Subject: Floor-standing robot arm for heavy parts

Hello,

We are a foundry with our own machine shop, and we build handling cells for foundries, car-body lines and pallet stations. Our customers now ask for heavier loads than the arms that we can offer. Please design a six-axis industrial robot arm that stands on the floor. We plan to build 120 a year.

It must carry 500 kg, gripper included, with the load's centre up to 200 mm in front of the tool face. Its reach is to be 3,000 mm, measured level from the base's vertical axis to the wrist centre. The stations lie over 320° around it. With full load it should swing round at 70°/s, raise and stretch at 60°/s, and turn the load at the wrist at 80°/s.

If the power fails, the arm must hold the full load in any pose. The gearing should run 5,000 hours before an overhaul. Any failed motor must be replaceable with the arm still bolted down.

It stands on a concrete floor, in a space 1,250 mm square at floor level, and we can set anchors up to M24. With everything that is bolted to the floor it may weigh 3,300 kg at most, because many customers have only a small crane. Grippers fit the tool face of ISO 9409-1-160-11-M12. Our own floor cabinet supplies it: 400 V three-phase, six servo drives, 24 V and the stop circuit. The arm must unplug from it at the base.

The halls are dry but dusty, with an occasional splash and no hosing down.

We have no dies or press tools, and we do not build motors; the only gears that we cut are plain spur gears. Each arm is put together by a small crew under one crane.

Regards

---

**What 500 kg at 3,000 mm asks for**

1. **Load cases.** The load's centre lies 420 + 200 = 620 mm beyond the wrist centre. At full reach it is 3.11 m ahead of the shoulder and asks 500 × 9.81 × 3.11 = 15.3 kN m there. The arm's own weight brings that to an estimated 32.7 kN m. The wrist sees 500 × 9.81 × 0.62 = 3.0 kN m, or 3.3 with its own weight.

2. **Link lengths.** The shoulder sits 510 mm ahead of axis 1 and 1,165 mm up. The lower arm is 1,285 mm long. The forearm runs 1,212 mm along and 180 mm above axis 3, so elbow to wrist is 1,225 mm.

**Carrying the arm's weight**

3. **Gas springs on axes 2 and 3.** Motors alone would have to hold 32.7 kN m at the shoulder. A counterweight doing the spring's 21.8 kN m on a 1 m lever weighs 21,800 / 9.81 = 2,220 kg, and the arm would pass 5,000 kg against a limit of 3,300. A nitrogen spring does it with 63 kg. It pulls 51 to 72 kN on a 315 mm crank and leaves 32.7 − 21.8 = 10.9 kN m at full reach, and an estimated 13.2 with the arm leaning right back. A smaller spring inside the lower arm helps the elbow.

4. **Two reducers at the shoulder and two at the elbow.** One shoulder reducer is rated at 7 kN m, which is too little for 13.2. The turret is therefore a fork with a reducer in each cheek, and one 11 kW motor turns both through a common shaft. The elbow repeats this with two of 4.9 kN m. The near reducer is centred in its seat. The far one floats and is tightened on a shim ground to the measured gap, so the two don't strain each other.

**Six drives**

5. **Torque and speed.** Rated and peak are the motor's torque through the gearing at 80% efficiency, or the reducer's limit if lower.

| Axis | Weight asks, kN m | Rated / peak, kN m | Speed | Motor rpm / limit |
|---|---|---|---|---|
| 1 | 0 | 4.9 / 12.3 | 80°/s | 2,695 / 3,000 |
| 2 | 13.2 | 14.0 / 35.0 | 70°/s | 2,998 / 3,000 |
| 3 | 13.6 | 9.8 / 24.5 | 70°/s | 2,998 / 3,000 |
| 4 | 3.3 | 3.45 / 8.6 | 90°/s | 3,780 / 4,000 |
| 5 | 3.3 | 3.6 / 10.8 | 90°/s | 3,735 / 4,000 |
| 6 | 0 if centred | 1.5 / 4.0 | 140°/s | 2,940 / 3,500 |

   Axis 1 only accelerates. With about 12,000 kg m² stretched out, its peak gives 1.0 rad/s², so 80°/s takes 1.4 s. Axis 6 can hold the load 1,512 / (500 × 9.81) = 0.31 m off centre.

6. **Bearings and screws.** At full reach weight alone tilts axis 1 by an estimated 44 kN m, and hard lifting brings that to 66, so its reducer runs on taper rollers good for 70. The full peak of axis 2, or its brake closing on the way down, would give about 74 for a moment. The reducer's maker must confirm that, together with the arm's weight on top. Axis 4 carries about 9 kN m of tilt on bearings for 20. The carriers of axes 1 to 5 are held by friction under M16 screws of 102 kN each. At each shoulder reducer that is 18 × 102 × 0.15 × 0.10 = 27.5 kN m, against half of 35.

7. **Cables through the middle of axis 1.** A motor on the reducer's centreline would block them. It hangs 150 mm to one side inside the pedestal and drives a centre gear, so a tube with a 100 mm bore stays free. A motor on the turret would need its own leads carried across the joint.

8. **Wrist.** The axis 5 motor lies across the forearm and drives by a toothed belt. The reducer locates the wrist from one cheek, and a ball bearing that can slide supports it in the other. The axis 6 motor lies in the wrist body.

**Links, floor and tool face**

9. **Hollow castings.** The foundry suits deep, closed shapes, and sand moulds need no dies. Foot ring, pedestal, turret, lower arm, elbow housing and wrist body are ductile iron. The forearm is aluminium A356, since iron with the same walls would weigh 2.6 times as much far out on the arm. The lower arm's side walls are 18 mm.

10. **Floor.** A plate 1,110 mm square carries four milled pads, and eight M30 bolts hold the foot ring. The most heavily loaded of the eight M24 anchors pulls 66 × 0.441 / (4 × 0.385² + 4 × 0.215²) = 37 kN, when the arm points its way, 0.441 m from the middle. A moment's 74 kN m adds 4.5 kN there, and the robot's weight takes off about as much. A sleeve under each takes the clamping force straight to the floor across the 30 mm runners.

11. **Tool flange.** It is 42CrMo4, with eleven M12 threads on Ø160, a Ø100 bore and a Ø12 pin hole, as the standard asks. Its outside is the standard's 200 mm, so grippers can centre on the rim or in the bore; a rim of 235 mm would leave them only the bore.

**Leads, gas and stops**

12. **Harness.** Three sockets sit on a box at the base. A 50 mm conduit runs outside the shoulder and elbow, and its clamps there swivel, so the loops on both sides share the bend. Three loose turns in the forearm's neck take up the ±300° of axis 4. Each spring has a hose-break valve, a gauge and a low-pressure switch in the stop loop.

13. **Ends of travel.** Polyurethane buffers stop axes 2 and 3 both ways, and a limit switch drops the brakes when the arm leans too far forward. Axis 1 has a finger and threads for a stop block, but none is fitted.

**Making**

- Large castings: sand-cast round cores, with draft and 3 mm of stock on machined faces; seats, faces and holes milled.
- Joint discs, gear cases, red ring: grey iron, cast, faced and bored.
- Sheet covers, brackets, shims: laser-cut, flat, with no bends. The forearm's domed cover and the connector box are cast in aluminium.
- Pins, shafts, bushes, washers: turned; the wearing pins hardened and ground.
- Spur gears: 16MnCr5, hobbed and case-hardened.
- Bought: six servo motors with brakes, eight cycloidal reducers, two gas springs, bearings, seals, belt, connectors.

**Assembly and service**

1. Weld the floor plate, mill its pads in one set-up, then anchor and grout it.
2. Build the axis 1 drive into the pedestal, add the foot ring and bolt both down. Fit the connector box and the turret.
3. Pin the uncharged springs to the lower arm, lower it between the cheeks, pin the large spring to the turret, and fit the shoulder reducers, shim and motor.
4. Hang the elbow housing in the same way, and pin the small spring to it. Push in the axis 4 drive from the front.
5. Add the forearm, wrist and belt. Draw in the harness and close the covers.
6. Fill with grease, charge the gas and set the zeros with a two-pin gauge.

The axis 1 motor comes out through a 310 × 240 mm hatch behind the connector box. The axis 4 motor comes out once the forearm is off, and the axis 6 motor after its reducer.

**Check against the brief**

- 500 kg at 200 mm: **to be tested**. Axis 3 needs up to 13.6 kN m against 9.8 rated in an estimated 5 to 6% of poses, including about the last 120 mm of reach, because its spring has no lever with the arm straight. The peak of 24.5 covers it. The 9.8 is no limit but a rating for 6,000 hours at 15 rpm, as is usual for such reducers. Always under 13.6 and at a mean of 5 rpm, they last 6,000 × 15 / 5 × (9.8 / 13.6)^(10/3) = about 6,000 hours. The motor gives 70 × 257 × 0.8 = 14.4 kN m, only 1.06 times, so its heat must be measured in those poses.
- Reach 3,000 mm: **met**. Axis 2 ends 80° forward, so 510 + 1,285 × sin 80° + 1,225 = 3,000 mm. A forearm of 1,190 mm would spare axis 3 about 0.2 kN m, but stop 21 mm short.
- 320° round: **met**, 360°.
- Speeds of 70, 60 and 80°/s with full load: **to be tested**. The gearing allows 80, 70 and 90°/s or more, but raising against 13.2 kN m at 60°/s takes 13.2 × 1.05 / 0.8 = 17 kW from a motor rated at 11, so it can only be brief; how often the motor's heat allows it must be worked out from your cycles.
- Holding without power: **met** by calculation with the axis 5 belt whole, **missed** with it broken. The axis 2 brake gives 140 × 257 = 36.0 kN m against 32.7 even with no gas. That is only 1.1 times, so an arm without gas must be propped before anyone works beneath it. With the gas just above its switch point it is 36.0 / 15.2 = 2.4 times. Those of axes 3 to 5 give at least 1.8 times what weight asks. A broken axis 5 belt is not covered, as that brake sits on the motor. A second one of 24 N m must sit on the reducer's input shaft, under a deeper forearm cover, and close when a sensor there finds the belt broken: 24 × 249 = 6.0 kN m against 3.3. What carries it beside the belt, its leads and its supply have still to be worked out.
- 5,000 hours: **to be worked out**, then tested. Axis 1 may wear out before axis 3: always speeding up or braking at its peak of 12.25 kN m, at a mean of 6.7 rpm, it lasts 6,000 × 15 / 6.7 × (4.9 / 12.25)^(10/3) = about 630 hours. Your cycles must show how far its acceleration has to be limited, or whether it needs a larger reducer.
- Motor change while bolted down: **to be worked out**, then tested on the first arm. Each motor takes its axis's only brake with it, so the arm must first be held against both its weight and the springs. The props for that aren't in the model yet.
- 1,250 mm square: **met**, 1,110.
- 3,300 kg: **met** on the estimate of 2,900; to be weighed.
- M24 anchors: **to be worked out**. The concrete must hold 37 kN at each anchor, and more when the arm meets an end stop at full speed, with the safety factors for anchors on top.
- Unplugging at the base: **met**, by three keyed sockets on the connector box.
- Your cabinet: **to be confirmed**. The six motors take 400 V and their brakes 24 V, as offered. Please confirm that its drives give the peak currents, 63 A each for axes 2 and 3.
- 120 a year, with a small crew under one crane: **not shown**; the hours for each arm have still to be added up.
- Tool face: **met** for threads, bore, pin hole and outside diameter.
- Dust and splashes: **to be tested**. Motors and gear rooms are sealed, but the pedestal and turret are open and only drained, so no IP number is claimed.

Other weak spots: just before the low-gas switch opens, axis 2 may carry 15.2 kN m against 14.0 rated. The switch is set to 80% of the charge and must open at about 92%, or 115 bar; whether a cold hall would then trip it is still open. The buffers take an overrun that has already been slowed, not one at full speed and load. They, what they strike, the axis 1 bearings, the anchors and a block on axis 1, which can spare 40°, must be sized for that; the energy has still to be worked out. The forearm's thick near cheek may hold shrinkage, so the first castings are X-rayed there.

The model that follows lacks the second axis 5 brake, end stops sized for full speed and the props for a motor change. Please don't release it before these, the life and bearings of axis 1, the low-gas setting and the anchors are settled.

design.py (build123d, millimetres) builds the pieces and their assembly, and ends with product, the parts list, where each made piece names the folder of its shop programs. Its other words: bodies: what moves as one, the first standing still; joins: how the copies of a body hold; joints: a tree, each at 0 in the pose drawn; loops: pins that close a linkage; couples: gears, screws, belts and cables; cables: drawn only; order: each copy with the way it comes from, and how far; show: about six seconds of the product at work; stands: false if it is held, hung or bolted down; mounted: what a wall, door or bench holds; yearly: how many are made in a year; spec: the ratings, loads, sizes and flows of such a product; drives: what moves each axis; tools: tool points with their payload. Part 1 of 5:

FILE: design.py
"""Six-axis industrial arm for 500 kg, with nitrogen balancers on axes 2 and 3."""

import math
from bisect import bisect
from dataclasses import dataclass, replace
from functools import cache
from itertools import accumulate

from build123d import *


NEAR, FAR = SIDES = (-1, 1)
CENTRE = [(0, 0)]
DRAFT = 1.5
SLOPE = math.tan(math.radians(DRAFT))
STOCK = 3  # on cast faces that are machined
PRINT = 60  # how far a core stands out into the sand
FIT, WIDE_FIT = 0.04, 0.2  # come off every pin, and off large spigots that centre no shaft; a seat in which a reducer floats is wider instead
PRESS, LIGHT_PRESS = 0.06, 0.01  # of a bearing in aluminium, and of a thin one in steel
LEAD = 1  # chamfer of seats and spigots

# Axes. At zero the lower arm is upright, the forearm square to it and the wrist straight.
SHOULDER_X, SHOULDER_Z = -510, 1165
ARM_LENGTH = 1285
ELBOW_RISE = 180
FOREARM_LENGTH = 1212
FLANGE_REACH = 420
POSE = {"axis 1": 0, "axis 2": 25.5, "axis 3": -26.5, "axis 4": 0, "axis 5": -34, "axis 6": 0}
RANGE = {"axis 1": (-180, 180), "axis 2": (-80, 60), "axis 3": (-60, 85), "axis 4": (-300, 300), "axis 5": (-120, 120), "axis 6": (-360, 360)}

BASE = Location()
SHOULDER = Pos(SHOULDER_X, 0, SHOULDER_Z)
ARM = SHOULDER * Rot(0, POSE["axis 2"], 0)
ELBOW = ARM * Pos(0, 0, ARM_LENGTH) * Rot(0, POSE["axis 3"], 0)
FOREARM = ELBOW * Pos(-FOREARM_LENGTH, 0, ELBOW_RISE)
WRIST = FOREARM * Rot(0, POSE["axis 5"], 0)


# ---------------------------------------------------------------- Sculpted forms


def blended(rows, count):
    """Rows at even steps, on curves that pass through the given ones and never overshoot them."""
    steps = [math.hypot(b[0] - a[0], max(abs(v - u) for u, v in zip(a[1:5], b[1:5]))) for a, b in zip(rows, rows[1:])]
    rates = [[(v - u) / step for u, v in zip(a, b)] for a, b, step in zip(rows, rows[1:], steps)]
    inner = [[2 * p * q / (p + q) if p * q > 0 else 0 for p, q in zip(a, b)] for a, b in zip(rates, rates[1:])]
    slopes, starts, even = [rates[0], *inner, rates[-1]], [0, *accumulate(steps)], []
    for i in range(count):
        run = i * starts[-1] / (count - 1)
        k = min(bisect(starts, run), len(steps)) - 1
        t, step = (run - starts[k]) / steps[k], steps[k]
        weights = ((1 + 2 * t) * (1 - t) ** 2, t * t * (3 - 2 * t), t * (1 - t) ** 2 * step, t * t * (t - 1) * step)
        even.append([sum(w * v for w, v in zip(weights, column)) for column in zip(rows[k], rows[k + 1], slopes[k], slopes[k + 1])])
    return even


def flank(x, z0, z1, wide0, wide1, n):
    """Half a section at x, from z0 round to z1. Its width runs from wide0 to wide1; n is 2 for an ellipse and 6 for nearly square."""
    if wide0 == 0:
        return Edge.make_line((x, 0, z0), (x, 0, z1))
    fine = []
    for k in range(401):
        along, out = (math.copysign(abs(v) ** (2 / n), v) for v in (-math.cos(k * math.pi / 400), round(math.sin(k * math.pi / 400), 9)))
        share = max(along + 0.6, 0) / 1.6
        y = out * (wide0 + (wide1 - wide0) * share * share * (3 - 2 * share))
        fine.append(Vector(x, y, (z0 + z1) / 2 + along * ((z1 - z0) / 2 - SLOPE * abs(y) * min(n - 2, 1))))
    run = [0, *accumulate((b - a).length for a, b in zip(fine, fine[1:]))]
    spots = [(bisect(run, s := run[-1] * k / 16) - 1, s) for k in range(1, 16)]
    points = [fine[0], *(fine[i] + (fine[i + 1] - fine[i]) * ((s - run[i]) / (run[i + 1] - run[i])) for i, s in spots), fine[-1]]
    ways = [Vector(0, way * math.copysign(1, wide0), SLOPE).normalized() * (run[-1] / 16) for way in (1, -1)]
    return Edge.make_spline(points, ways, parameters=list(range(17)), scale=False)


def oval(x, z0, z1, near, far, n):
    return Wire([flank(x, z0, z1, -near, -near, n), flank(x, z0, z1, far, far, n)])


def egg(z, x0, x1, wide0, wide1, n):
    return Rot(0, -90, 0) * Wire([flank(z, -x0, -x1, way * wide0, way * wide1, n) for way in (-1, 1)])


def ridge(x, top, half, radius):
    """A roof-shaped section whose round eaves break the rim of what lies under it."""
    eave = top - SLOPE * half
    corners = [(x, 0, top), (x, -half, eave), (x, -half - 400, eave - 800), (x, half + 400, eave - 800), (x, half, eave)]
    face = Face(Wire.make_polygon(corners))
    return face.fillet_2d(radius, [v for v in face.vertices() if abs(abs(v.Y) - half) < 1]).outer_wire()


def skin(section, rows, count=20):
    return Solid.make_loft([section(*row) for row in blended(rows, count)])


def ruled(section, rows):
    return Solid.make_loft([section(*row) for row in rows], ruled=True)


def outline(points):
    """A face through corners (u, v), or (u, v, radius) where they are round."""
    face = Face(Wire.make_polygon([p[:2] for p in points]))
    for u, v, radius in (p for p in points if len(p) > 2):
        face = face.fillet_2d(radius, [face.vertices().sort_by_distance((u, v, 0))[0]])
    return face if face.normal_at().Z > 0 else -face


def turned(profile, plane=Plane.XY):
    """A solid of revolution about the plane's z, through (radius, height) corners."""
    return plane.location * Solid.revolve(Plane.XZ * outline(profile), 360, Axis.Z)


def rod(plane, d, z0, z1):
    return Solid.make_cylinder(d / 2, z1 - z0, plane.offset(z0))


def prism(plane, points, high):
    return Solid.extrude(plane * outline(points), plane.z_dir * high)


def drum(x, z, radius, half, edge=0):
    """A boss across y with broken edges, drafted from the middle to both sides."""
    rim = [(radius - edge, half), (radius - 0.3 * edge, half - 0.3 * edge), (radius, half - edge)] if edge else [(radius, half)]
    return turned([(0, -half), *((r, -y) for r, y in rim), (radius + SLOPE * half, 0), *rim[::-1], (0, half)], side(FAR, x, 0, z))


def grown(points, by):
    """The outline through these corners, moved outward."""
    turn = math.copysign(1, sum(a[0] * b[1] - b[0] * a[1] for a, b in zip(points, [*points[1:], points[0]])))
    moved = []
    for before, corner, after in zip([points[-1], *points], points, [*points[1:], points[0]]):
        a, b = ((Vector(q[:2]) - Vector(p[:2])).normalized() for p, q in ((before, corner), (corner, after)))
        shift = Vector(a.Y + b.Y, -a.X - b.X) * (turn * by / (1 + a.dot(b)))
        radius = [corner[2] + by * turn * math.copysign(1, a.cross(b).Z)] if len(corner) > 2 else []
        moved.append((corner[0] + shift.X, corner[1] + shift.Y, *radius))
    return moved


def tapered(plane, points, deep, draft=DRAFT):
    """A pad whose face lies in the plane; it widens as it goes back by deep."""
    block = prism(plane, points, -deep)
    return block.draft(block.faces().sort_by(Axis(plane.origin, plane.z_dir))[1:-1], plane, math.copysign(draft, deep))


def pad(way, points, y, deep, draft=4):
    """A pad on one side, through corners (x, z) or (x, z, radius)."""
    return tapered(Plane.XZ.offset(-way * y), points, -way * deep, draft)


def web(points, half):
    """A prism across y with draft from the middle to both sides."""
    return pad(NEAR, points, half, half, DRAFT) + pad(FAR, points, half, half, DRAFT)


def oblong(x, z, wide, high, radius):
    return [(x + u * wide / 2, z + v * high / 2, radius) for u, v in ((-1, -1), (1, -1), (1, 1), (-1, 1))]


def side(way, x, y, z):
    """The plane y from the middle on the NEAR or FAR side, facing out, with its origin at x, z."""
    return Plane((x, way * y, z), (1, 0, 0), (0, way, 0))


def front(x, z=0):
    return Plane((x, 0, z), (0, 1, 0), (-1, 0, 0))


def rear(x, z=0):
    return Plane((x, 0, z), (0, 1, 0), (1, 0, 0))


def top(z, x=0, y=0):
    return Plane((x, y, z), (1, 0, 0), (0, 0, 1))


def under(z, x=0, y=0):
    return Plane((x, y, z), (1, 0, 0), (0, 0, -1))


def lift(z):
    return Pos(0, 0, z)


def polar(radius, angle):
    return radius * math.cos(math.radians(angle)), radius * math.sin(math.radians(angle))


def radial(radius, angle, z, plane=Plane.XY):
    """The plane that faces out from a round piece about the given plane's z."""
    return Plane(plane.location * Plane((*polar(radius, angle), z), (0, 0, 1), (*polar(1, angle), 0)).location)


def ring_of(pcd, count, start=0):
    return [polar(pcd / 2, start + 360 * k / count) for k in range(count)]


def grid(wide, high):
    return sorted({(u * wide / 2, v * high / 2) for u in SIDES for v in SIDES})


def steps(*sections):
    """One side of a turned profile from (diameter, z0, z1) sections."""
    return [(d / 2, z) for d, z0, z1 in sections for z in (z0, z1)]


def broken(profile, size=LEAD):
    """The profile with a chamfer on each square outside corner."""
    turn = math.copysign(1, sum(a[0] * b[1] - b[0] * a[1] for a, b in zip(profile, [*profile[1:], profile[0]])))
    corners = []
    for before, corner, after in zip([profile[-1], *profile], profile, [*profile[1:], profile[0]]):
        a, b = Vector(corner) - Vector(before), Vector(after) - Vector(corner)
        if corner[0] and a.normalized().cross(b.normalized()).Z * turn > 0.99 and min(a.length, b.length) > 2.2 * size:
            corners += [tuple(Vector(corner) + way.normalized() * size)[:2] for way in (-a, b)]
        else:
            corners.append(corner)
    return corners


# ---------------------------------------------------------------- Machined features

THREAD = {3: 0.5, 4: 0.7, 5: 0.8, 6: 1, 8: 1.25, 10: 1.5, 12: 1.75, 16: 2, 20: 2.5, 24: 3, 30: 3.5}  # coarse pitches
TAP_DRILL = {3: 2.5, 4: 3.3, 5: 4.2, 6: 5, 8: 6.8, 10: 8.5, 12: 10.2, 16: 14, 20: 17.5, 24: 21, 30: 26.5}
CLEARANCE = {3: 3.4, 4: 4.5, 5: 5.5, 6: 6.6, 8: 9, 10: 11, 12: 13.5, 16: 17.5, 20: 22, 24: 26, 30: 33}  # ISO 273, medium
COUNTERBORE = {4: 8, 5: 10, 6: 11, 8: 15, 10: 18, 12: 20, 16: 26, 20: 33}  # DIN 974-1
DRILL_POINT = 118
PORT, PORT_PITCH, PORT_DEPTH = 12, 1.5, 12  # M12 x 1.5, of the gas and grease ports
GREASE_WAY, PLUG_ACCESS = 8, 16  # the way behind a grease port, and the hole through which its plug is reached
ZERO_SEAT = 6, 10  # diameter, depth
CORD, O_RING_GROOVE = 3, (4, 2.3)  # of the O-rings; the groove's width and depth
CLAMP_HOLE, CLAMP_RECESS, CLAMP_SUNK = 6.6, 16, 7  # tooling holes that hold a casting on the machine


@dataclass
class Holes:
    """Holes that go in at a face: plain, reamed, or tapped to a depth; sink is a counterbore's diameter and depth."""

    face: Plane
    points: list
    d: float
    depth: float
    through: bool = False
    tapped: bool = False
    reamed: bool = False
    sink: tuple = (0, 0)
    over: float = 0  # cast skin that may stand above the face
    fine: float = 0  # the pitch, if it is not the coarse one

    @property
    def pitch(self):
        return self.fine or THREAD[self.d]

    @property
    def drill(self):
        return self.d - self.fine if self.fine or not self.tapped else TAP_DRILL[self.d]

    @property
    def drilled(self):
        return self.depth + (3 * self.pitch if self.tapped and not self.through else 0)

    def places(self, rise=0):
        return [self.face.location * Pos(u, v, rise) for u, v in self.points]

    def heads(self):
        return self.places(-self.sink[1])

    def threads(self):
        return [{"male": False, "d": self.d, "pitch": self.pitch, "from": a.position, "to": b.position} for a, b in zip(self.places(), self.places(-self.depth))]

    def cutters(self):
        r, core, mouth = self.d / 2, self.drill / 2, max(self.sink[0], self.d) / 2
        point = 0 if self.through else core / math.tan(math.radians(DRILL_POINT / 2))
        wall = [(0, self.over), (mouth, self.over), *([(mouth, -self.sink[1]), (r, -self.sink[1])] if self.sink[0] else []), (r, -self.depth)]
        wall += [(core, -self.depth), (core, -self.drilled)] if self.drilled > self.depth else []
        hole = turned([*wall, (0, -self.drilled - point)])
        return [place * hole for place in self.places()]


def tapped(face, points, size, depth, **how):
    return Holes(face, points, size, depth, tapped=True, **how)


def ported(face, points, depth, through=True):
    return tapped(face, points, PORT, depth, through=through, fine=PORT_PITCH)


def grease_port(name, face, long):
    """A port for a taper plug in the rim of a round piece, and its way inward."""
    return {name: tapped(face, CENTRE, PORT, PORT_DEPTH + 2, fine=PORT_PITCH, over=1), f"{name} way": Holes(face, CENTRE, GREASE_WAY, long)}


def zero_seat(face):
    """One of a pair, on the two sides of a joint. At the joint's zero they are parallel, and the two pins of a setting gauge enter both."""
    return Holes(face, CENTRE, *ZERO_SEAT, reamed=True, over=2)


def cleared(face, points, size, depth, sunk=0, **how):
    return Holes(face, points, CLEARANCE[size], depth, through=True, sink=(COUNTERBORE[size], sunk) if sunk else (0, 0), **how)


def tooling(face, points, depth):
    return Holes(face, points, CLAMP_HOLE, depth, through=True, over=STOCK + 1)


def tooling_across(name, spots):
    """Tooling holes across y, each drilled from both sides. spots: x, z, the side's y, depth."""
    return both(lambda way: {f"{name} {k + 1}": tooling(side(way, x, y, z), [(0, 0)], depth) for k, (x, z, y, depth) in enumerate(spots)})


def recessed(face, points, d=CLAMP_RECESS):
    """Sinks the head of a clamping screw under a face that is milled."""
    return Holes(face, points, d, CLAMP_SUNK, over=STOCK + 1)


@dataclass
class Bore:
    """A round seat or recess, from a face down to a depth. core: the hole that is there before; island: a spigot that stays; lead: its chamfer."""

    face: Plane
    d: float
    depth: float
    core: float = 0
    island: float = 0
    lead: float = 0
    over: float = 0
    rim: bool = False  # it runs out over the edge of the piece
    cored: bool = False  # it is cast, with stock on its wall and floor
    ring: bool = False  # the core is not a hole, but stays

    def cutters(self):
        r, inner, lead = self.d / 2, (self.core if self.ring else self.island) / 2, self.lead
        outside = [(r + lead, self.over), *([(r + lead, 0)] if self.over else []), (r, -lead)] if lead and not self.island else [(r, self.over)]
        inside = [(inner, -lead), (inner - lead, 0)] if lead and self.island else [(inner, self.over)]
        return [turned([*outside, (r, -self.depth), (inner, -self.depth), *inside], self.face)]


@dataclass
class Flat:
    """A pad that is faced: all that stands above the face, within an oblong of these sizes, is milled away."""

    face: Plane
    wide: float
    high: float
    stock: float = STOCK
    corner: float = 10

    def cutters(self):
        return [Solid.extrude(self.face * outline(oblong(0, 0, self.wide, self.high, self.corner)), self.face.z_dir * (self.stock + 1))]


@dataclass
class Slot:
    """A blind slot with round ends, which lies along the face's x."""

    face: Plane
    wide: float
    long: float
    depth: float

    def cutters(self):
        reach, r = (self.long - self.wide) / 2, self.wide / 2
        ends = [Edge.make_three_point_arc((way * reach, -r), (way * (reach + r), 0), (way * reach, r)) for way in SIDES]
        flanks = [Edge.make_line((-reach, way * r), (reach, way * r)) for way in SIDES]
        return [Solid.extrude(self.face * Face(Wire(ends + flanks)), self.face.z_dir * -self.depth)]


def dowel_slot(face, spot):
    """The seat of a dowel that only clocks a piece. It points at the face's origin, so that the dowel's distance from the pilot or the other dowel is free."""
    centre = (face.location * Pos(*spot)).position
    return Slot(Plane(centre, centre - face.origin, face.z_dir), DOWEL_D + FIT, DOWEL_SLOT, DOWEL_SEAT + 2)


def faced(face, d, core=0, stock=STOCK):
    """A round boss that is faced down to this plane."""
    return Bore(face.offset(stock + 1), d + 6, stock + 1, core, rim=True)


def grooved(face, bore):
    """The groove for an O-ring of this bore in a face."""
    wide, deep = O_RING_GROOVE
    return Bore(face, bore + 2 * wide, deep, island=bore)


def machine(cuts):
    """Takes these features off the piece that is being built: first the faces and seats, then the holes."""
    for holes in (False, True):
        if cutters := [solid for cut in cuts.values() if isinstance(cut, Holes) == holes for solid in cut.cutters()]:
            add(cutters, mode=Mode.SUBTRACT)


def both(cuts):
    """The features that cuts(way) gives, on the near and on the far side."""
    return {f"{word} {name}": cut for way, word in zip(SIDES, ("near", "far")) for name, cut in cuts(way).items()}



CAP_HEAD = {3: (5.5, 2.5), 4: (7, 3), 5: (8.5, 4), 6: (10, 5), 8: (13, 6), 10: (16, 8), 12: (18, 10), 16: (24, 14), 30: (45, 22)}  # ISO 4762: head, key
DOWEL_D, DOWEL_LENGTH, DOWEL_SEAT = 12, 24, 12  # ISO 2338
DOWEL_SLOT = 16  # the length of a slot that takes one
KEY = {35: (10, 8, 5, 3.3), 24: (8, 7, 4, 3.3)}  # DIN 6885 by shaft: width, height, depth in the shaft, depth in the hub


@cache
def make_cap_screw(d, length):
    head, key = CAP_HEAD[d]
    with BuildPart() as screw:
        add(turned([(0, -length), (d / 2 - 0.6, -length), (d / 2, 0.6 - length), (d / 2, 0), (head / 2, 0), (head / 2, 0.9 * d), (0.44 * head, d), (0, d)]))
        with BuildSketch(top(d)):
            RegularPolygon(key / 2, 6, major_radius=False)
        extrude(amount=-0.55 * d, mode=Mode.SUBTRACT)
    return screw.part


@cache
def make_dowel(d=DOWEL_D, long=DOWEL_LENGTH):
    with BuildPart() as dowel:
        add(turned(broken([(0, 0), *steps((d, 0, long)), (0, long)], d / 10)))
    return dowel.part


@cache
def make_ring(bore, d, wide):
    """A bearing or a shaft seal."""
    with BuildPart() as ring:
        add(turned(broken([(bore / 2, 0), (d / 2, 0), (d / 2, wide), (bore / 2, wide)], 0.5)))
    return ring.part


@cache
def make_bearing_ring(size, outer):
    """The inner ring, which carries the row of balls, or the outer ring with its race."""
    (bore, d, wide), play = size, 0.05 * outer
    split, row = (bore + 0.35 * (d - bore)) / 2 + play, (d - bore) / 8
    race = [(split, 0), (split, wide / 2 - row), (split + row, wide / 2), (split, wide / 2 + row), (split, wide)]
    with BuildPart() as ring:
        add(turned(broken([*race, *steps((d if outer else bore, wide, 0))], 0.5)))
    return ring.part


@cache
def make_o_ring(bore):
    with BuildPart() as ring:
        Torus((bore + CORD) / 2, CORD / 2)
    return ring.part


@cache
def make_key(shaft, length):
    """Lies along z on a shaft about z, toward +x."""
    wide, high, sunk, _ = KEY[shaft]
    with BuildPart() as key:
        with BuildSketch(Plane.YZ.offset(shaft / 2 - sunk)):
            SlotOverall(length, wide, rotation=90)
        extrude(amount=high)
    return key.part


def keyway(shaft, z0, z1):
    wide, _, _, deep = KEY[shaft]
    return prism(top(z0), [(0, -wide / 2), (shaft / 2 + deep, -wide / 2), (shaft / 2 + deep, wide / 2), (0, wide / 2)], z1 - z0)


@dataclass(frozen=True)
class Motor:
    """An AC servo motor. Its flange lies at z = 0 and its shaft points to +z."""

    label: str
    name: str
    flange: tuple  # square, thickness
    spigot: float
    o_ring: float  # the bore of the ring under its flange
    pcd: float
    bolt: int
    across: float
    lengths: tuple  # of the body, the brake and the encoder
    collar: tuple  # diameter, length
    shaft: tuple  # diameter, length from the flange
    end_screw: int
    bearing: tuple  # outside, width
    rotor: float
    torque: tuple  # rated, peak; N m
    grams: tuple  # stator, rotor, bearing, brake, encoder
    eyes: tuple = ()  # how far behind the flange its body has threads for eye bolts

    @property
    def size(self):
        return "Large" if self.bolt > 8 else "Small"

    @property
    def eye_holes(self):
        return [tapped(Plane((0, -self.across / 2, -z), (1, 0, 0), (0, -1, 0)), CENTRE, CLIP_STUD[0], CLIP_HOLE) for z in self.eyes]

    @property
    def bolts(self):
        return ring_of(self.pcd, 4, 45)

    @property
    def bearings(self):
        return -self.flange[1] - self.bearing[1], 6 - self.lengths[0]

    @property
    def end_hole(self):
        return tapped(top(self.shaft[1]), [(0, 0)], self.end_screw, 2.5 * self.end_screw)

    def plug(self, way):
        """The face of the power and brake plug (NEAR) or of the encoder plug (FAR)."""
        return Pos(way * 0.37 * self.across, 0, -sum(self.lengths[:2]) - PLUG_LENGTH)


PLUG_D, PLUG_LENGTH = 24, 20
CLIP_STUD, CLIP_HOLE = (8, 12), 15
SERVO = "AC servo motor 400 V {}, with 24 V brake of {} N m and absolute encoder"
LARGE = Motor("Large motor", SERVO.format("5.5 kW, 35 N m at 1500 rpm, 3000 rpm at most", 70), (180, 16), 114.3, 130, 200, 12, 176, (175, 50, 40), (42, 22), (35, 64.5), 12, (90, 23), 104, (35, 87), (13700, 5700, 600, 3600, 700))
LONG = replace(LARGE, label="Long motor", name=SERVO.format("11 kW, 70 N m at 1500 rpm, 3000 rpm at most", 140), lengths=(350, 70, 40), torque=(70, 175), grams=(27400, 11400, 600, 6500, 700), eyes=(150, 300))
SMALL = Motor("Small motor", SERVO.format("3.8 kW, 15 N m at 2400 rpm, 3500 rpm at most", 24), (130, 12), 110, 118, 145, 8, 126, (165, 35, 30), (30, 15), (24, 49.5), 8, (62, 16), 74, (15, 45), (7600, 2900, 200, 1500, 400))
MEDIUM = replace(SMALL, label="Wrist motor", name=SERVO.format("4.5 kW, 18 N m at 2400 rpm, 4000 rpm at most", 24), lengths=(190, 35, 30), torque=(18, 54), grams=(8800, 3400, 200, 1500, 400))


@cache
def make_stator(motor):
    (square, thick), body = motor.flange, motor.lengths[0]
    seat, wide = motor.bearing
    ahead, behind = motor.bearings
    with BuildPart() as stator:
        with BuildSketch():
            Rectangle(square, square)
            Circle(motor.pcd / 2 + 1.2 * motor.bolt, mode=Mode.INTERSECT)
            with Locations(motor.bolts):
                Circle(CLEARANCE[motor.bolt] / 2, mode=Mode.SUBTRACT)
        extrude(amount=-thick)
        with BuildSketch(top(-thick)):
            RegularPolygon(motor.across / 2, 8, major_radius=False, rotation=22.5)
        extrude(amount=thick - body)
        add(turned(broken([(0, 0), *steps((motor.spigot - FIT, 0, 4)), (0, 4)])))
        clear = motor.collar[0] + 1
        bore = steps((clear, -body, behind), (seat, behind, behind + wide), (motor.rotor + 2, behind + wide, ahead), (seat, ahead, ahead + wide), (clear, ahead + wide, 4))
        add(turned([(0, -body), *bore, (0, 4)]), mode=Mode.SUBTRACT)
        machine(dict(enumerate(motor.eye_holes)))
    return stator.part


@cache
def make_rotor(motor):
    (collar_d, collar), (d, end), (body, brake, _) = motor.collar, motor.shaft, motor.lengths
    ahead, behind = motor.bearings
    drum_end, tail = behind + motor.bearing[1], -body - brake - 10
    with BuildPart() as rotor:
        shaft = steps((12, tail, -body - 20), (motor.rotor, -body - 20, -body - 12), (collar_d - FIT, -body - 12, drum_end + 0.1), (motor.rotor, drum_end + 0.1, ahead - 0.1), (collar_d - FIT, ahead - 0.1, collar), (d - FIT, collar, end - LEAD))
        add(turned([(0, tail), *shaft, (d / 2 - LEAD, end), (0, end)]))
        add(Pos(0, 0, (collar + end) / 2) * key_in(d, end - collar - 6))
        machine({"end": motor.end_hole})
    return rotor.part


def key_in(shaft, length):
    """The key that a bought shaft comes with."""
    wide, high, sunk, _ = KEY[shaft]
    return prism(rear(shaft / 2 - sunk), oblong(0, 0, wide - FIT, length, wide / 2 - 0.5), high)


@cache
def make_brake(motor):
    body, brake, _ = motor.lengths
    with BuildPart() as housing:
        with BuildSketch(top(-body)):
            RegularPolygon(motor.across / 2 - 1, 8, major_radius=False, rotation=22.5)
        extrude(amount=-brake)
        room = steps((13, -body - brake, -body - 20.3), (motor.rotor + 2, -body - 20.3, -body - 11.7), (motor.collar[0] + 1, -body - 11.7, -body))
        add(turned([(0, -body - brake), *room, (0, -body)]), mode=Mode.SUBTRACT)
        for way in SIDES:
            add(rod(Plane(motor.plug(way)), PLUG_D, 0, PLUG_LENGTH))
    return housing.part


@cache
def make_encoder(motor):
    face, d = -sum(motor.lengths[:2]), motor.across / 2
    with BuildPart() as encoder:
        add(turned(broken([(0, face - motor.lengths[2]), *steps((d, face - motor.lengths[2], face)), *steps((13, face, face - 11)), (0, face - 11)], 3)))
    return encoder.part


def motor_bearing(motor):
    return make_ring(motor.collar[0], *motor.bearing)


@dataclass(frozen=True)
class Reducer:
    """A two-stage cycloidal reducer. Its output face lies at z = 0 and its input side toward +z."""

    label: str
    ratio: int
    torque: tuple  # rated, peak; N m
    moment: int  # what its main bearings bear; kN m
    outside: tuple  # (diameter, z0, z1) of the case; the last is the spigot that carries the O-ring
    flange: int  # which of these the screws pass through
    case_holes: tuple  # pitch circle, angles, screw
    carrier: tuple  # diameter, length
    out_holes: tuple  # pitch circle, count, screw
    pilot: float
    dowel: float
    shaft: float  # the input shaft, or the cable tube of a hollow reducer
    grams: tuple  # case, carrier, input, main bearing, seal
    hollow: bool = False
    grip: float = 0  # under the heads of screws that pass through the carrier; without it the carrier is tapped
    rollers: tuple = ()  # height and width of its main bearings, where they are taper rollers
    outlet: int = 0  # the angle of the way by which grease leaves a hollow reducer through its carrier

    @property
    def name(self):
        return f"{'hollow ' * self.hollow}cycloidal reducer {self.ratio}:1, {self.torque[0]} N m, {'taper-roller ' * bool(self.rollers)}main bearings for {self.moment} kN m"

    @property
    def bore(self):
        """Of a seat in which its body floats."""
        return self.outside[0][0] + WIDE_FIT

    @property
    def case_points(self):
        return [polar(self.case_holes[0] / 2, angle) for angle in self.case_holes[1]]

    @property
    def out_points(self):
        return ring_of(*self.out_holes[:2], 180 / self.out_holes[1])

    @property
    def faces(self):
        return self.outside[self.flange][1:]

    @property
    def spigot(self):
        return self.outside[-1][0]

    @property
    def race(self):
        """Bore, outside diameter and width of the two main bearings."""
        high, wide = self.rollers or (13, round(self.carrier[1] / 7))
        return self.carrier[0] - 8, self.carrier[0] - 8 + 2 * high, wide

    @property
    def races(self):
        return MAIN_BEARING_AT, self.carrier[1] - 10 - self.race[2]

    @property
    def sleeve(self):
        """Outside diameter, start and end of the input gear."""
        length = self.carrier[1]
        return (self.shaft + 50, length - 60, length + 6) if self.hollow else (self.shaft + 22, 30, length)

    @property
    def o_ring(self):
        return self.spigot - 1.5 * CORD, self.outside[-1][2] - 4

    @property
    def case_screws(self):
        return cleared(top(self.faces[1]), self.case_points, self.case_holes[2], self.faces[1] - self.faces[0])

    @property
    def out_screws(self):
        length, size = self.carrier[1], self.out_holes[2]
        return cleared(top(length), self.out_points, size, length, length - self.grip) if self.grip else tapped(under(0), self.out_points, size, 1.6 * size + 2)

    @property
    def tube_screws(self):
        return tapped(under(-PILOT), ring_of(self.shaft + 30, 4, 45), 6, 14)

    @property
    def grease_way(self):
        return Holes(top(self.carrier[1]), [polar(self.out_holes[0] / 2, self.outlet)], GREASE_WAY, self.carrier[1], through=True)

    @property
    def gear_screws(self):
        return tapped(top(self.sleeve[2]), ring_of(self.shaft + 27, 8, 22.5), 6, 16)

    def seat(self, face, core=0, deep=20):
        """What the link that sits on the carrier needs: pilot bore and dowel slot."""
        return {"pilot": Bore(face, self.pilot + WIDE_FIT * (self.pilot > 200), deep, core, lead=LEAD), "dowel slot": dowel_slot(face, (self.dowel, 0))}


PILOT = 6
MAIN_BEARING_AT, SEAL_AT, SEAL_WIDTH, SEAL_SQUEEZE, RACE_COLLAR = 26, 8, 10, 1.5, 10
TUBE_RING_LAP = 20  # the ring's hole is so much smaller than the tube, and takes a grommet
TUBE_LIP = 8, 5  # more than the tube's diameter, length
TUBE_GROOVE = 2.5, 15  # depth, and distance from the lip's end; its O-ring seals the tube in the carrier and takes it round
EVERY_15, EVERY_22 = tuple(15 * k for k in range(24)), tuple(22.5 * k for k in range(16))
IN_PAIRS = tuple(30 * k + angle for k in range(12) for angle in (11, 19))
# Friction under the carriers' screws (102 kN each, 0.15) holds 27.5 kN m a side at the shoulder and 24.8 at the elbow; the brakes give 18.
RV_1 = Reducer("Base reducer", 57, (4900, 12250), 70, ((496, 8, 32), (570, 32, 62), (496, 62, 178), (430, 178, 186)), 1, (530, tuple(a + 7.5 for a in EVERY_15), 16), (400, 178), (336, 24, 16), 270, 188, 110, (57000, 88000, 3500, 6400, 600), hollow=True, rollers=(24, 34), outlet=120)
RV_2 = Reducer("Shoulder reducer", 257, (7000, 17500), 14, ((316, 8, 125), (370, 125, 160), (316, 160, 168)), 1, (340, EVERY_15, 12), (270, 165), (200, 18, 16), 100, 70, 35, (33000, 52000, 1600, 1800, 200), grip=116)
RV_3 = Reducer("Elbow reducer", 257, (4900, 12250), 11, ((276, 8, 105), (330, 105, 130), (276, 130, 138)), 1, (300, EVERY_22, 12), (232, 135), (180, 18, 16), 90, 60, 35, (21500, 31500, 1300, 1300, 150), grip=86)
RV_4 = Reducer("Forearm reducer", 84, (3450, 8625), 20, ((388, 6, 59), (452, 59, 85), (380, 85, 105)), 1, (416, IN_PAIRS, 16), (346, 105), (270, 12, 16), 130, 95, 60, (25000, 49000, 2800, 1500, 300), hollow=True)
RV_5 = replace(RV_3, label="Wrist reducer", ratio=249, torque=(4500, 11250), moment=9, outside=((276, 8, 90), (330, 90, 115), (276, 115, 123)), carrier=(232, 120), out_holes=(170, 12, 16), grams=(19000, 27000, 1100, 1100, 150), grip=76)
RV_6 = Reducer("Flange reducer", 126, (1600, 4000), 4, ((245, 1, 73), (204, 73, 79)), 0, (222, tuple(a + 15 for a in EVERY_15[::2]), 10), (176, 78), (124, 12, 12), 60, 48, 24, (8500, 11500, 500, 800, 100))
GEAR_CASE_SCREWS = tapped(top(RV_1.outside[2][2]), ring_of(462, 12), 10, 24)
CASE_LUG = 30, 24  # between the screw pairs of the axis 4 reducer: width, height


@cache
def make_reducer_case(rv):
    (_, race_d, wide), (first, second) = rv.race, rv.races
    start, end = rv.outside[0][1], rv.outside[-1][2]
    groove_d, groove_at = rv.o_ring
    outside = steps(*((d - FIT, z0, z1) for d, z0, z1 in rv.outside))
    bore = steps((race_d, start, first + wide), (rv.carrier[0] + 2, first + wide, second), (race_d, second, second + wide), (rv.carrier[0] + 2, second + wide, end))
    with BuildPart() as case:
        add(turned(broken([*outside, *bore[::-1]])))
        add(turned([*steps((groove_d, groove_at - 2, groove_at + 2)), *steps((rv.spigot + 2, groove_at + 2, groove_at - 2))]), mode=Mode.SUBTRACT)
        if rv is RV_4:
            reach = rv.outside[0][0] / 2 - 4, rv.outside[1][0] / 2 - 2
            with BuildSketch(top(rv.faces[0])):
                with PolarLocations(sum(reach) / 2, len(IN_PAIRS) // 2):
                    Rectangle(reach[1] - reach[0], CASE_LUG[0])
            extrude(amount=-CASE_LUG[1])
        machine({"flange": rv.case_screws} | ({"gear case": GEAR_CASE_SCREWS} if rv is RV_1 else {}))
    return case.part


@cache
def make_carrier(rv):
    (d, length), (race_bore, _, wide), (first, second) = rv.carrier, rv.race, rv.races
    sleeve_d, sleeve_at, _ = rv.sleeve
    outside = steps((rv.pilot - FIT, -PILOT, 0), (d - FIT, 0, first - 0.05), (race_bore - FIT, first - 0.05, second + wide + 0.05), (d - FIT, second + wide + 0.05, length))
    lip = [(rv.shaft + TUBE_LIP[0] + 1, -PILOT, TUBE_LIP[1] - PILOT), (rv.shaft, TUBE_LIP[1] - PILOT, sleeve_at - 0.1)]
    bore = steps(*(lip if rv.hollow else [(rv.shaft + 12, -PILOT, sleeve_at - 0.1)]), (sleeve_d + RACE_COLLAR + 0.1, sleeve_at - 0.1, sleeve_at + RACE_COLLAR + 0.1), (sleeve_d + 0.1, sleeve_at + RACE_COLLAR + 0.1, length))
    with BuildPart() as carrier:
        add(turned(broken([*outside, *bore[::-1]])))
        machine({"screws": rv.out_screws, "dowel": Holes(under(0), [(rv.dowel, 0)], DOWEL_D, DOWEL_LENGTH - DOWEL_SEAT)} | ({"tube": rv.tube_screws, "grease": rv.grease_way} if rv.hollow else {}))
    return carrier.part


@cache
def make_input_gear(rv):
    d, start, end = rv.sleeve
    with BuildPart() as sleeve:
        add(turned(broken([*steps((d + RACE_COLLAR, start, start + RACE_COLLAR), (d - FIT, start + RACE_COLLAR, end)), *steps((rv.shaft + 4 * rv.hollow, end, start))])))
        if rv.hollow:
            machine({"gear": rv.gear_screws})
        else:
            add(keyway(rv.shaft, start, end), mode=Mode.SUBTRACT)
    return sleeve.part


def main_bearing(rv):
    return make_ring(*rv.race)


def output_seal(rv):
    return make_ring(rv.carrier[0] - 2 * SEAL_SQUEEZE, rv.race[1], SEAL_WIDTH)


@dataclass(frozen=True)
class Balancer:
    """A nitrogen spring that pulls. It swings about y through its origin, and its rod points to +z."""

    label: str
    name: str
    barrel: tuple  # diameter, start, end
    head: tuple  # the cone at the rod's end: least diameter, length
    bore: tuple  # diameter, start, end
    rod: float
    rod_length: float  # from the back of the piston to the eye
    eye: float
    pin: float
    pivot: float
    port: tuple
    grams: tuple  # barrel, rod


PISTON, EYE_HALF = 50, 31
SOCKET_HALF, SOCKET_DEPTH = 89, 25
# Each barrel keeps its gas round and behind its cylinder. Over the joints' ranges the pistons sweep 1.47 and 0.57 litres.
NITROGEN = "nitrogen pull spring {}, with a hose-break valve in its port and needle bearings in its eyes"
BALANCER_2 = Balancer("Shoulder balancer", NITROGEN.format("85/45 x 450, 5 litres, 125 to 177 bar, 51 to 72 kN"), (150, -177, 590), (140, 5), (85, 60, 560), 45, 593, 96, 40, 35, (0, -100, 110), (52000, 11000))
# The tapered head stays clear of the lower arm's front wall when axis 3 lies on its upper stop
BALANCER_3 = Balancer("Elbow balancer", NITROGEN.format("50/30 x 480, tapered head, 2.2 litres, 155 to 209 bar, 19 to 26 kN"), (100, 58, 640), (56, 70), (50, 85, 615), 30, 665, 66, 30, 40, (0, -50, 400), (16000, 5000))


@cache
def make_barrel(spring):
    (d, start, end), (tip, cone), (bore, low, high) = spring.barrel, spring.head, spring.bore
    with BuildPart() as barrel:
        seam = [(d / 2, start + 70), (d / 2 - 1, start + 71), (d / 2, start + 72)]
        add(turned([(0, start), (d / 2, start, d / 8), *seam, (d / 2, end - cone), (tip / 2, end), *steps((spring.rod + 0.1, end, high), (bore, high, low)), (0, low)]))
        if start < 0:
            add(rod(Plane.XZ, spring.pivot + 45, -SOCKET_HALF, SOCKET_HALF))
            add([rod(side(way, 0, SOCKET_HALF, 0), spring.pivot, -SOCKET_DEPTH, 0) for way in SIDES], mode=Mode.SUBTRACT)
            nipple = side(NEAR, 0, d / 2, spring.port[2])  # close to the trunnions, where the barrel moves least
            add([prism(nipple.offset(-2), ring_of(20, 6), 12), rod(nipple, 10, 0, -spring.port[1] - d / 2)])
        else:
            add(prism(Plane.XZ.offset(-EYE_HALF), [(-spring.pivot, -spring.pivot, spring.pivot - 1), (spring.pivot, -spring.pivot, spring.pivot - 1), (spring.pivot, start + 12), (-spring.pivot, start + 12)], 2 * EYE_HALF))
            add(rod(Plane.XZ, spring.pivot, -EYE_HALF, EYE_HALF), mode=Mode.SUBTRACT)
    return barrel.part


@cache
def make_piston_rod(spring):
    """The eye lies at the origin."""
    back = -spring.rod_length
    with BuildPart() as piston:
        add(turned([(0, back), *steps((spring.bore[0] - 0.1, back, back + PISTON), (spring.rod, back + PISTON, -10)), (0, -10)]))
        add(rod(Plane.XZ, spring.eye, -EYE_HALF, EYE_HALF))
        add(rod(Plane.XZ, spring.pin, -EYE_HALF, EYE_HALF), mode=Mode.SUBTRACT)
    return piston.part


BUFFER_STUD = 10, 14
ELBOW_BUFFER = 36, 22  # diameter, height
# Past its range the arm opens the limit switch at about -83 degrees, as it meets the block, and may press that in until -89. The balancer's stroke lasts to -97.
NOSE_BUFFER, BUFFER_BASE, BUFFER_SCREWS = (38, 112, 44), 6, grid(0, 64)
LIMIT_SWITCH, LIMIT_SCREWS, LIMIT_REACH = (30, 32, 44), grid(16, 0), 8  # its body's middle stands so much further toward the arm than its screws' middle


@cache
def make_buffer(size):
    (d, high), (stud, long) = size, BUFFER_STUD
    with BuildPart() as buffer:
        add(turned([(0, -long), *steps((stud, -long, 0)), (d / 2, 0), (d / 2 - 2, high, d / 4), (0, high)]))
    return buffer.part


def make_block_buffer():
    wide, long, high = NOSE_BUFFER
    with BuildPart() as buffer:
        with BuildSketch(Plane.XZ):
            add(outline([(-wide / 2, 0), (wide / 2, 0), (wide / 2 - 1, high, 4), (1 - wide / 2, high, 20)]))
        extrude(amount=long / 2, both=True)
        machine({"screw holes": cleared(top(high), BUFFER_SCREWS, 10, high, high - BUFFER_BASE)})
    return buffer.part


def make_limit_switch():
    """Stands on z = 0, and senses toward +y."""
    long, wide, high = LIMIT_SWITCH
    with BuildPart() as switch:
        with BuildSketch(Plane.XZ.offset(-LIMIT_REACH)):
            add(outline([(-long / 2, 0, 6), (long / 2, 0, 2), (long / 2, high, 2), (-long / 2, high, 2)]))
        extrude(amount=wide / 2, both=True)
        machine({"screw holes": cleared(top(high), LIMIT_SCREWS, 4, high)})
    return switch.part


HEAVY_LEAD, POWER_LEAD, SIGNAL_LEAD, GAS_LINE, EARTH_LEAD, PLUG_LEAD, WIRE = 15, 12, 7, 6, 5, 4, 3
BRANCH_LEAD = 26  # the sheath round the leads of one long motor, or of two wrist motors
# The leads by name: diameter, and place in their bundle. Those of the conduit fill 49% of its bore of 42.
CONDUIT_LEADS = {
    "power 3": (HEAVY_LEAD, (7.5, 7.5)), "power 4": (POWER_LEAD, (-7.5, 7.5)), "power 5": (POWER_LEAD, (-7.5, -7.5)), "power 6": (POWER_LEAD, (7.5, -7.5)),
    "signal 3": (SIGNAL_LEAD, (0, 16)), "signal 4": (SIGNAL_LEAD, (-16, 0)), "signal 5": (SIGNAL_LEAD, (0, -16)), "signal 6": (SIGNAL_LEAD, (16, 0)), "switches": (WIRE, (0, 0)),
}
BASE_LEADS = {"power 1": (POWER_LEAD, (7.5, 7.5)), "power 2": (HEAVY_LEAD, (-7.5, -7.5)), "signal 1": (SIGNAL_LEAD, (-7.5, 10)), "signal 2": (SIGNAL_LEAD, (3, -13)), "earth": (EARTH_LEAD, (15, -4))}
LEAD_ENTRY, LEAD_SPREAD = 63, 1.5  # the hole of an entry plate, in which the leads lie so much further apart
GROMMET_HOLE, GROMMET_RIM, GROMMET_LIP, TWIST_ROOM = 40, 6, 5, 6


@cache
def make_grommet(wall, hole=GROMMET_HOLE, bore=BRANCH_LEAD):
    """Snaps into a hole in a wall that lies under z = 0."""
    with BuildPart() as grommet:
        outside = [(hole / 2 - 1, -wall - 4), (hole / 2 + 2, -wall), *steps((hole, -wall, 0)), (hole / 2 + GROMMET_RIM, 0), (hole / 2 + GROMMET_RIM - 3, GROMMET_LIP)]
        add(turned([*outside, *steps((bore, GROMMET_LIP, -wall - 4))]))
    return grommet.part


def make_lead_entry(leads, wall):
    """A closed grommet whose membranes seal and grip each lead."""
    with BuildPart() as entry:
        add(make_grommet(wall, LEAD_ENTRY, 0))
        add([rod(top(0, LEAD_SPREAD * u, LEAD_SPREAD * v), d, -2 * wall, 2 * wall) for d, (u, v) in leads.values()], mode=Mode.SUBTRACT)
    return entry.part


CLIP_BAND, CLIP_WIDTH, CLIP_BOSS, CLIP_RISE = 4, 20, 14, 28

def make_cable_clip(bore=BRANCH_LEAD):
    """Its stud points to -z, and the cable runs along y."""
    stud, long = CLIP_STUD
    with BuildPart() as clip:
        add(turned([(0, -long), *steps((stud, -long, 0), (CLIP_BOSS, 0, CLIP_RISE)), (0, CLIP_RISE)]))
        with BuildSketch(Plane.XZ):
            with Locations((0, CLIP_RISE)):
                Circle(max(bore / 2, CLIP_BAND) + CLIP_BAND)
        extrude(amount=CLIP_WIDTH / 2, both=True)
        add(rod(side(FAR, 0, 0, CLIP_RISE), bore, -CLIP_WIDTH, CLIP_WIDTH), mode=Mode.SUBTRACT)
    return clip.part


GAUGE_D, GAUGE_BACK, GAUGE_FACE, GAUGE_TICKS = 68, 12, 40, 13
BONDED_SEAL = 12.7, 19, 1.5  # bore, outside, thickness; one lies under each gas fitting


def fitting(across, high):
    """Starts a part that screws into a port at z = 0: its stem and its hexagon."""
    add(rod(Plane.XY, PORT, 2 - PORT_DEPTH, 0))
    add(prism(Plane.XY, ring_of(across / math.cos(math.pi / 6), 6), high))


def make_gauge():
    with BuildPart() as gauge:
        fitting(19, GAUGE_BACK)
        add(turned(broken([(0, GAUGE_BACK), *steps((GAUGE_D - 5, GAUGE_BACK, GAUGE_FACE - 8), (GAUGE_D, GAUGE_FACE - 8, GAUGE_FACE), (GAUGE_D - 9, GAUGE_FACE, GAUGE_FACE - 4)), (0, GAUGE_FACE - 4)])))
        with BuildSketch(top(GAUGE_FACE - 4)):
            with PolarLocations(GAUGE_D / 2 - 10, GAUGE_TICKS, -45, 270, endpoint=True):
                Rectangle(6, 1)
        extrude(amount=-0.5, mode=Mode.SUBTRACT)
        add(prism(top(GAUGE_FACE - 4), [(8, -2), (8, 2), (-22, 0.5), (-22, -0.5)], 1.5))
    return gauge.part


def make_pressure_switch():
    with BuildPart() as switch:
        fitting(27, 14)
        add(turned(broken([(0, 14), *steps((24, 14, 30)), (0, 30)], 3)))
    return switch.part


def make_fill_valve():
    with BuildPart() as valve:
        fitting(17, 5)
        add(rod(Plane.XY, 9, 5, 9))
    return valve.part


HOSE_NIPPLE = 26


def make_hose_fitting():
    with BuildPart() as nipple:
        fitting(17, 10)
        add(rod(Plane.XY, 10, 10, HOSE_NIPPLE))
    return nipple.part


PLUG_COLLAR = 17, 3


def make_plug():
    d, high = PLUG_COLLAR
    with BuildPart() as plug:
        add(turned(broken([(0, -PORT_DEPTH), *steps((PORT, -PORT_DEPTH, 0), (d, 0, high)), (0, high)], 0.6)))
        with BuildSketch(top(high)):
            RegularPolygon(3, 6, major_radius=False)
        extrude(amount=-7, mode=Mode.SUBTRACT)
    return plug.part


TAPER_PLUG, TAPER_PLUG_SUNK = 10, 1


def make_taper_plug():
    with BuildPart() as plug:
        add(turned(broken([(0, -TAPER_PLUG), *steps((PORT, -TAPER_PLUG, 0)), (0, 0)], 0.6)))
        with BuildSketch():
            RegularPolygon(3, 6, major_radius=False)
        extrude(amount=-5, mode=Mode.SUBTRACT)
    return plug.part


ENTRY_RIM = 4


def make_cable_entry(size, d, wall):
    """A square grommet that snaps into a window in a wall under z = 0."""
    with BuildPart() as entry:
        add(prism(Plane.XY, oblong(0, 0, size + 2 * ENTRY_RIM, size + 2 * ENTRY_RIM, 5 + ENTRY_RIM), ENTRY_RIM))
        add(prism(Plane.XY, oblong(0, 0, size, size, 5), -wall))
        add(tapered(under(-wall - 4), oblong(0, 0, size - 2, size - 2, 5), 4, 36))
        add(rod(Plane.XY, d, -wall - 4, ENTRY_RIM), mode=Mode.SUBTRACT)
    return entry.part


POWER_SOCKET, SIGNAL_SOCKET = 140, 93  # lengths of Han 24B and 10B bulkhead housings
SOCKET_WIDTH, SOCKET_FLANGE, SOCKET_ROW = 43, 4, 32
SOCKET_DEEP = 22


def socket_holes(long):
    return grid(long - 10, SOCKET_ROW)


def socket_opening(long):
    return long - 28, SOCKET_WIDTH - 8


def make_socket(long):
    wide, high = socket_opening(long)
    with BuildPart() as socket:
        with BuildSketch():
            RectangleRounded(long, SOCKET_WIDTH, 3)
            with Locations(socket_holes(long)):
                Circle(CLEARANCE[4] / 2, mode=Mode.SUBTRACT)
        extrude(amount=SOCKET_FLANGE)
        add(prism(Plane.XY, oblong(0, 0, wide + 6, high + 6, 5), 29))
        add(prism(Plane.XY, oblong(0, 0, wide - 2, high - 2, 3), -SOCKET_DEEP))
        add(prism(top(29), oblong(0, 0, wide, high, 3), -16), mode=Mode.SUBTRACT)
        add(prism(top(13), oblong(wide / 2 - 2, 0, 6, 8, 1), 14))  # key
    return socket.part


STANDOFF_D, STANDOFF = 4.2, 12
BATTERY, HOLDER_D, HOLDER_MOUTH, HOLDER_FLOOR, BATTERY_SCREWS = (26.2, 50), 36, 12, 4, grid(52, 0)  # a C cell
CAP_THREAD = 30, 8, 1.5  # diameter, length, pitch
HOLDER_THREAD = tapped(top(HOLDER_MOUTH), CENTRE, CAP_THREAD[0], CAP_THREAD[1] + 2, through=True, fine=CAP_THREAD[2])
BATTERY_Z = HOLDER_MOUTH - CAP_THREAD[1] - BATTERY[1]


def make_standoff():
    with BuildPart() as standoff:
        add(turned([*steps((STANDOFF_D, 0, STANDOFF)), *steps((3, STANDOFF, 0))]))
    return standoff.part


def make_battery():
    with BuildPart() as cell:
        add(turned(broken([(0, 0), *steps((BATTERY[0], 0, BATTERY[1] - 1.5), (7, BATTERY[1] - 1.5, BATTERY[1])), (0, BATTERY[1])], 0.5)))
    return cell.part


def make_battery_holder():
    """Its flange lies on the panel's outer face, at z = 0."""
    with BuildPart() as holder:
        with BuildSketch():
            RectangleRounded(HOLDER_D + 28, HOLDER_D + 8, 6)
            with Locations(BATTERY_SCREWS):
                Circle(CLEARANCE[4] / 2, mode=Mode.SUBTRACT)
        extrude(amount=SOCKET_FLANGE)
        add(rod(Plane.XY, HOLDER_D, BATTERY_Z - HOLDER_FLOOR, HOLDER_MOUTH))
        add(rod(Plane.XY, BATTERY[0] + 0.4, BATTERY_Z, HOLDER_MOUTH), mode=Mode.SUBTRACT)
        machine({"thread": HOLDER_THREAD})
    return holder.part


def make_battery_cap():
    d, long, _ = CAP_THREAD
    with BuildPart() as cap:
        add(rod(Plane.XY, d, -long, 0))
        add(prism(Plane.XY, ring_of(HOLDER_D + 2, 12), 10))
    return cap.part


# ---------------------------------------------------------------- Floor plate and base

PLATE, PLATE_THICKNESS = 1110, 20
RUNNER = 90, 30, 4  # box section
RUNNER_LENGTH, RUNNER_PITCH, TIE_PITCH = 1060, 470, 940
PLATE_TOP = RUNNER[1] + PLATE_THICKNESS
ANCHORS = Holes(top(PLATE_THICKNESS), grid(430, 770) + grid(770, 430), CLEARANCE[24], PLATE_THICKNESS, through=True)  # beside the pads
ANCHOR_SLEEVE = broken([*steps((68, 0, RUNNER[1])), *steps((CLEARANCE[24], RUNNER[1], 0))])  # carries the anchor's pull to the floor
CLAMP_SCREWS = grid(80, 0)
FOOT_PAD, FOOT_PAD_AT = (350, 148, 46), 452
FOOT_BOLT, FOOT_BOLT_LENGTH, FOOT_BOLT_AT, FOOT_BOLT_PITCH = 30, 90, 460, 228
FOOT_DOWEL, FOOT_DOWEL_AT, FOOT_DOWEL_SEAT = (20, 70), 470, 26  # two are driven in from above, and bring the robot back to its place
FOOT_DOWELS, FOOT_DOWEL_OVER = grid(2 * FOOT_DOWEL_AT, 0), 0.02  # m6 in a reamed hole
FOOT_PAD_CUTS = {
    "bolt holes": tapped(top(FOOT_PAD[2], 0, FOOT_BOLT_AT - FOOT_PAD_AT), grid(FOOT_BOLT_PITCH, 0), FOOT_BOLT, FOOT_PAD[2], through=True),
    "dowel hole": Holes(top(FOOT_PAD[2], 0, FOOT_DOWEL_AT - FOOT_PAD_AT), CENTRE, FOOT_DOWEL[0], FOOT_DOWEL_SEAT, reamed=True),
}
QUARTERS = [Rot(0, 0, 90 * k) for k in range(4)]


def make_floor_plate():
    with BuildPart() as plate:
        with BuildSketch():
            RectangleRounded(PLATE, PLATE, 12)
        extrude(amount=PLATE_THICKNESS)
        machine({"anchors": ANCHORS})
    return plate.part


def make_anchor_sleeve():
    return revolved(ANCHOR_SLEEVE)


def box_section(long):
    wide, high, wall = RUNNER
    with BuildPart() as tube:
        with BuildSketch(Plane.YZ):
            Rectangle(wide, high)
            Rectangle(wide - 2 * wall, high - 2 * wall, mode=Mode.SUBTRACT)
        extrude(amount=long / 2, both=True)
    return tube.part


def make_runner():
    return box_section(RUNNER_LENGTH)


def make_tie():
    return box_section(RUNNER_PITCH - RUNNER[0])


def make_foot_pad():
    with BuildPart() as block:
        Box(*FOOT_PAD, align=(Align.CENTER, Align.CENTER, Align.MIN))
        machine(FOOT_PAD_CUTS)
    return block.part


FOOT_Z, BOLT_SEAT, PEDESTAL_Z = PLATE_TOP + FOOT_PAD[2], 145, 210
RING_BORE, RING_D, RING_BOTTOM, RING_TOP = 776, 1006, 100, 125
STATION, STATION_AT = (312, 146), 437  # under each pair of bolts
POST_BACK, POST_FRONT, POST_WALL = 372, 490, 153  # the raised block of the near and far stations
POST_TONGUE, BOLT_BAY = (58, 503), (72, 142, 426)
POCKET_TOP = 180
SIDE_POST = 365, 498, 19, 41  # radii and angles of the four blocks beside the front and rear stations
SIDE_POST_STEP = 440, 196  # outside this radius they are only so high
FOOT_BOLTS = [(quarter * Pos(u, FOOT_BOLT_AT)).position for quarter in QUARTERS for u, _ in grid(FOOT_BOLT_PITCH, 0)]
PEDESTAL_PCD = 790
PEDESTAL_SCREWS = [polar(PEDESTAL_PCD / 2, half + way * angle) for half in (0, 180) for way in SIDES for angle in (25, 35, 79, 86)]
PEDESTAL_DOWELS = grid(0, PEDESTAL_PCD)
FOOT_CLAMPS = grid(480, 760)
FOOT_RING_CUTS = {
    "tooling holes": tooling(top(RING_TOP), FOOT_CLAMPS, RING_TOP - RING_BOTTOM),
    **{f"sole {k + 1}": Flat(Plane(quarter * under(FOOT_Z, 0, STATION_AT).location), STATION[0] + 24, STATION[1] + 24) for k, quarter in enumerate(QUARTERS)},
    **{f"post {k + 1}": Flat(top(PEDESTAL_Z, 0, way * STATION_AT), 2 * POST_WALL + 12, STATION[1] + 12) for k, way in enumerate(SIDES)},
    **{f"side post {k + 1}": Flat(top(PEDESTAL_Z, u, v), 215, 225) for k, (u, v) in enumerate(grid(750, 450))},
    **{f"bolt seat {k + 1}": Bore(top(BOLT_SEAT + STOCK + 1, p.X, p.Y), 50, STOCK + 1) for k, p in enumerate(FOOT_BOLTS)},
    "bolt holes": cleared(top(BOLT_SEAT), [(p.X, p.Y) for p in FOOT_BOLTS], FOOT_BOLT, BOLT_SEAT - FOOT_Z),
    "pedestal screw holes": cleared(under(FOOT_Z), PEDESTAL_SCREWS, 16, PEDESTAL_Z - FOOT_Z, 36),
    "dowel hole": Holes(top(PEDESTAL_Z), PEDESTAL_DOWELS[:1], DOWEL_D, DOWEL_SEAT, reamed=True),
    "dowel slot": dowel_slot(top(PEDESTAL_Z), PEDESTAL_DOWELS[1]),
    "foot dowel holes": Holes(under(FOOT_Z), FOOT_DOWELS, FOOT_DOWEL[0], BOLT_SEAT + STOCK - FOOT_Z, through=True, reamed=True),
    "handling holes": tapped(top(PEDESTAL_Z), grid(0, 2 * FOOT_BOLT_AT), 20, PEDESTAL_Z - POCKET_TOP, through=True),  # for the ring alone; the robot is lifted by its lower arm
}


@cache
def foot_ring_form():
    """The casting; its parting lies at the ring's underside."""
    inner, outer, start, stop = SIDE_POST
    tongue, nose = POST_TONGUE
    bay_in, bay_out, bay_back = BOLT_BAY
    post = [(POST_WALL, POST_BACK, 8), (POST_WALL, POST_FRONT, 4), (bay_out, POST_FRONT, 4), (bay_out, bay_back, 30), (bay_in, bay_back, 30), (tongue, nose, 6)]
    arc = [start + (stop - start) * k / 4 for k in range(5)]
    sector = lambda reach: [(*polar(inner, start), 8), *((*polar(reach, a), 8 if a in (start, stop) else reach - 20) for a in arc), (*polar(inner, stop), 8)]
    with BuildPart() as ring:
        add(turned([(RING_BORE / 2, RING_BOTTOM), (RING_D / 2, RING_BOTTOM), (RING_D / 2 - 1, RING_TOP - 3), (RING_D / 2 - 4, RING_TOP), (RING_BORE / 2 + 4, RING_TOP), (RING_BORE / 2 + 1, RING_TOP - 3)]))
        for quarter in QUARTERS:
            add(quarter * tapered(top(BOLT_SEAT + STOCK), oblong(0, STATION_AT, *STATION, 10), BOLT_SEAT + STOCK - RING_BOTTOM))
            add(quarter * tapered(under(FOOT_Z - STOCK), oblong(0, -STATION_AT, *STATION, 10), RING_BOTTOM - FOOT_Z + STOCK, 5))
        for half in QUARTERS[::2]:
            add(half * tapered(top(PEDESTAL_Z + STOCK), [*post, *((-x, y, r) for x, y, r in post[::-1])], PEDESTAL_Z + STOCK - RING_BOTTOM))
            for way in SIDES:
                for reach, high in ((SIDE_POST_STEP[0], PEDESTAL_Z + STOCK), (outer, SIDE_POST_STEP[1])):
                    add(half * tapered(top(high), [(x, way * y, r) for x, y, r in sector(reach)], high - RING_BOTTOM))
    return ring.part


def foot_ring_rooms():
    """Cored pockets under the stations and posts, with their prints."""
    inner, outer, start, stop = SIDE_POST
    groove, bay, middle = oblong(0, 423, 150, 28, 10), [(-56, 412, 10), (56, 412, 10), (44, 484, 10), (-44, 484, 10)], (start + stop) / 2
    side_bay = oblong((inner + outer) / 2 + 13, 0, 62, 132, 14)
    low = FOOT_Z - PRINT
    rooms = [quarter * tapered(top(RING_TOP), groove, RING_TOP - low) for quarter in QUARTERS] + [half * tapered(top(POCKET_TOP), bay, POCKET_TOP - low) for half in QUARTERS[::2]]
    return rooms + [half * Rot(0, 0, way * middle) * tapered(top(POCKET_TOP), side_bay, POCKET_TOP - low) for half in QUARTERS[::2] for way in SIDES]


def make_foot_ring():
    with BuildPart() as ring:
        add(foot_ring_form())
        add(foot_ring_rooms(), mode=Mode.SUBTRACT)
        machine(FOOT_RING_CUTS)
    return ring.part


TURRET_Z = 668
RIM_D, RIM_TOP = 850, 247
NECK_D, NECK_BOTTOM = 560, 450
COLLAR_D, COLLAR_BOTTOM, COLLAR_TOP = 654, 586, 652
CONE = [(RIM_D / 2, RIM_TOP - 5), (RIM_D / 2 - 5, RIM_TOP), (398, 250), (396, 258), (372, 269, 40), (326, 346, 500), (NECK_D / 2, NECK_BOTTOM, 20)]
CONE_INSIDE = [(350, 215), (346, 268), (305, 338), (259, 445), (252, 480), (252, 565), (245, 572)]
RIBS, RIB_WIDTH, RIB_REACH = (73, 202), 16, 314
COLLAR_LUG, LUG_WIDTH, COLLAR_TAB = (316, 503), 44, (342, 600, 641)
BOX_Z, FRAME_FACE, FRAME, SERVICE_WAY, FRAME_SCREWS = 402, 397, (376, 290), (310, 240), grid(346, 200)  # the hatch for the motor of axis 1, which the connector box closes
SILL_Z, SILL_WIDTH, SILL_EDGE = 252, 200, 372  # a notch in its sill, bevelled behind this edge, lets the motor past the gear case
SEAT_DRAIN, SEAT_DRAIN_ANGLES = 10, (30, 150)  # from the floor of the reducer's flange seat
INSPECTION_Z = 488  # a hole through which the joint of reducer and gear case is checked for leaks
TOP_RING_D, TOP_RING_BORE, TOP_RING_THICKNESS, TOP_RING_SCREWS = 644, 574, 8, ring_of(616, 12, 15)
TOP_RING_TICKS, TICK = (-15, -5, 5, 15), 4  # notches in its edge, in degrees from the zero of axis 1
PEDESTAL_CLAMPS = ring_of(820, 4, 45)
EARTH_SEAT = under(PEDESTAL_Z, *polar(375, 60))
GREASE_INLET_1 = 15, 455  # angle and height
HARNESS_BRACKET, BRACKET_THICKNESS = [(-402, -32, 8), (-182, -18, 8), (-182, 18, 8), (-402, 32, 8)], 8  # under the sole; it carries the conduit's clamp and the clip of axis 2's leads
BRACKET_SCREWS, BRACKET_CLAMP_X, BRACKET_CLIP_X = [(-385, way * 18) for way in SIDES], -270, -196
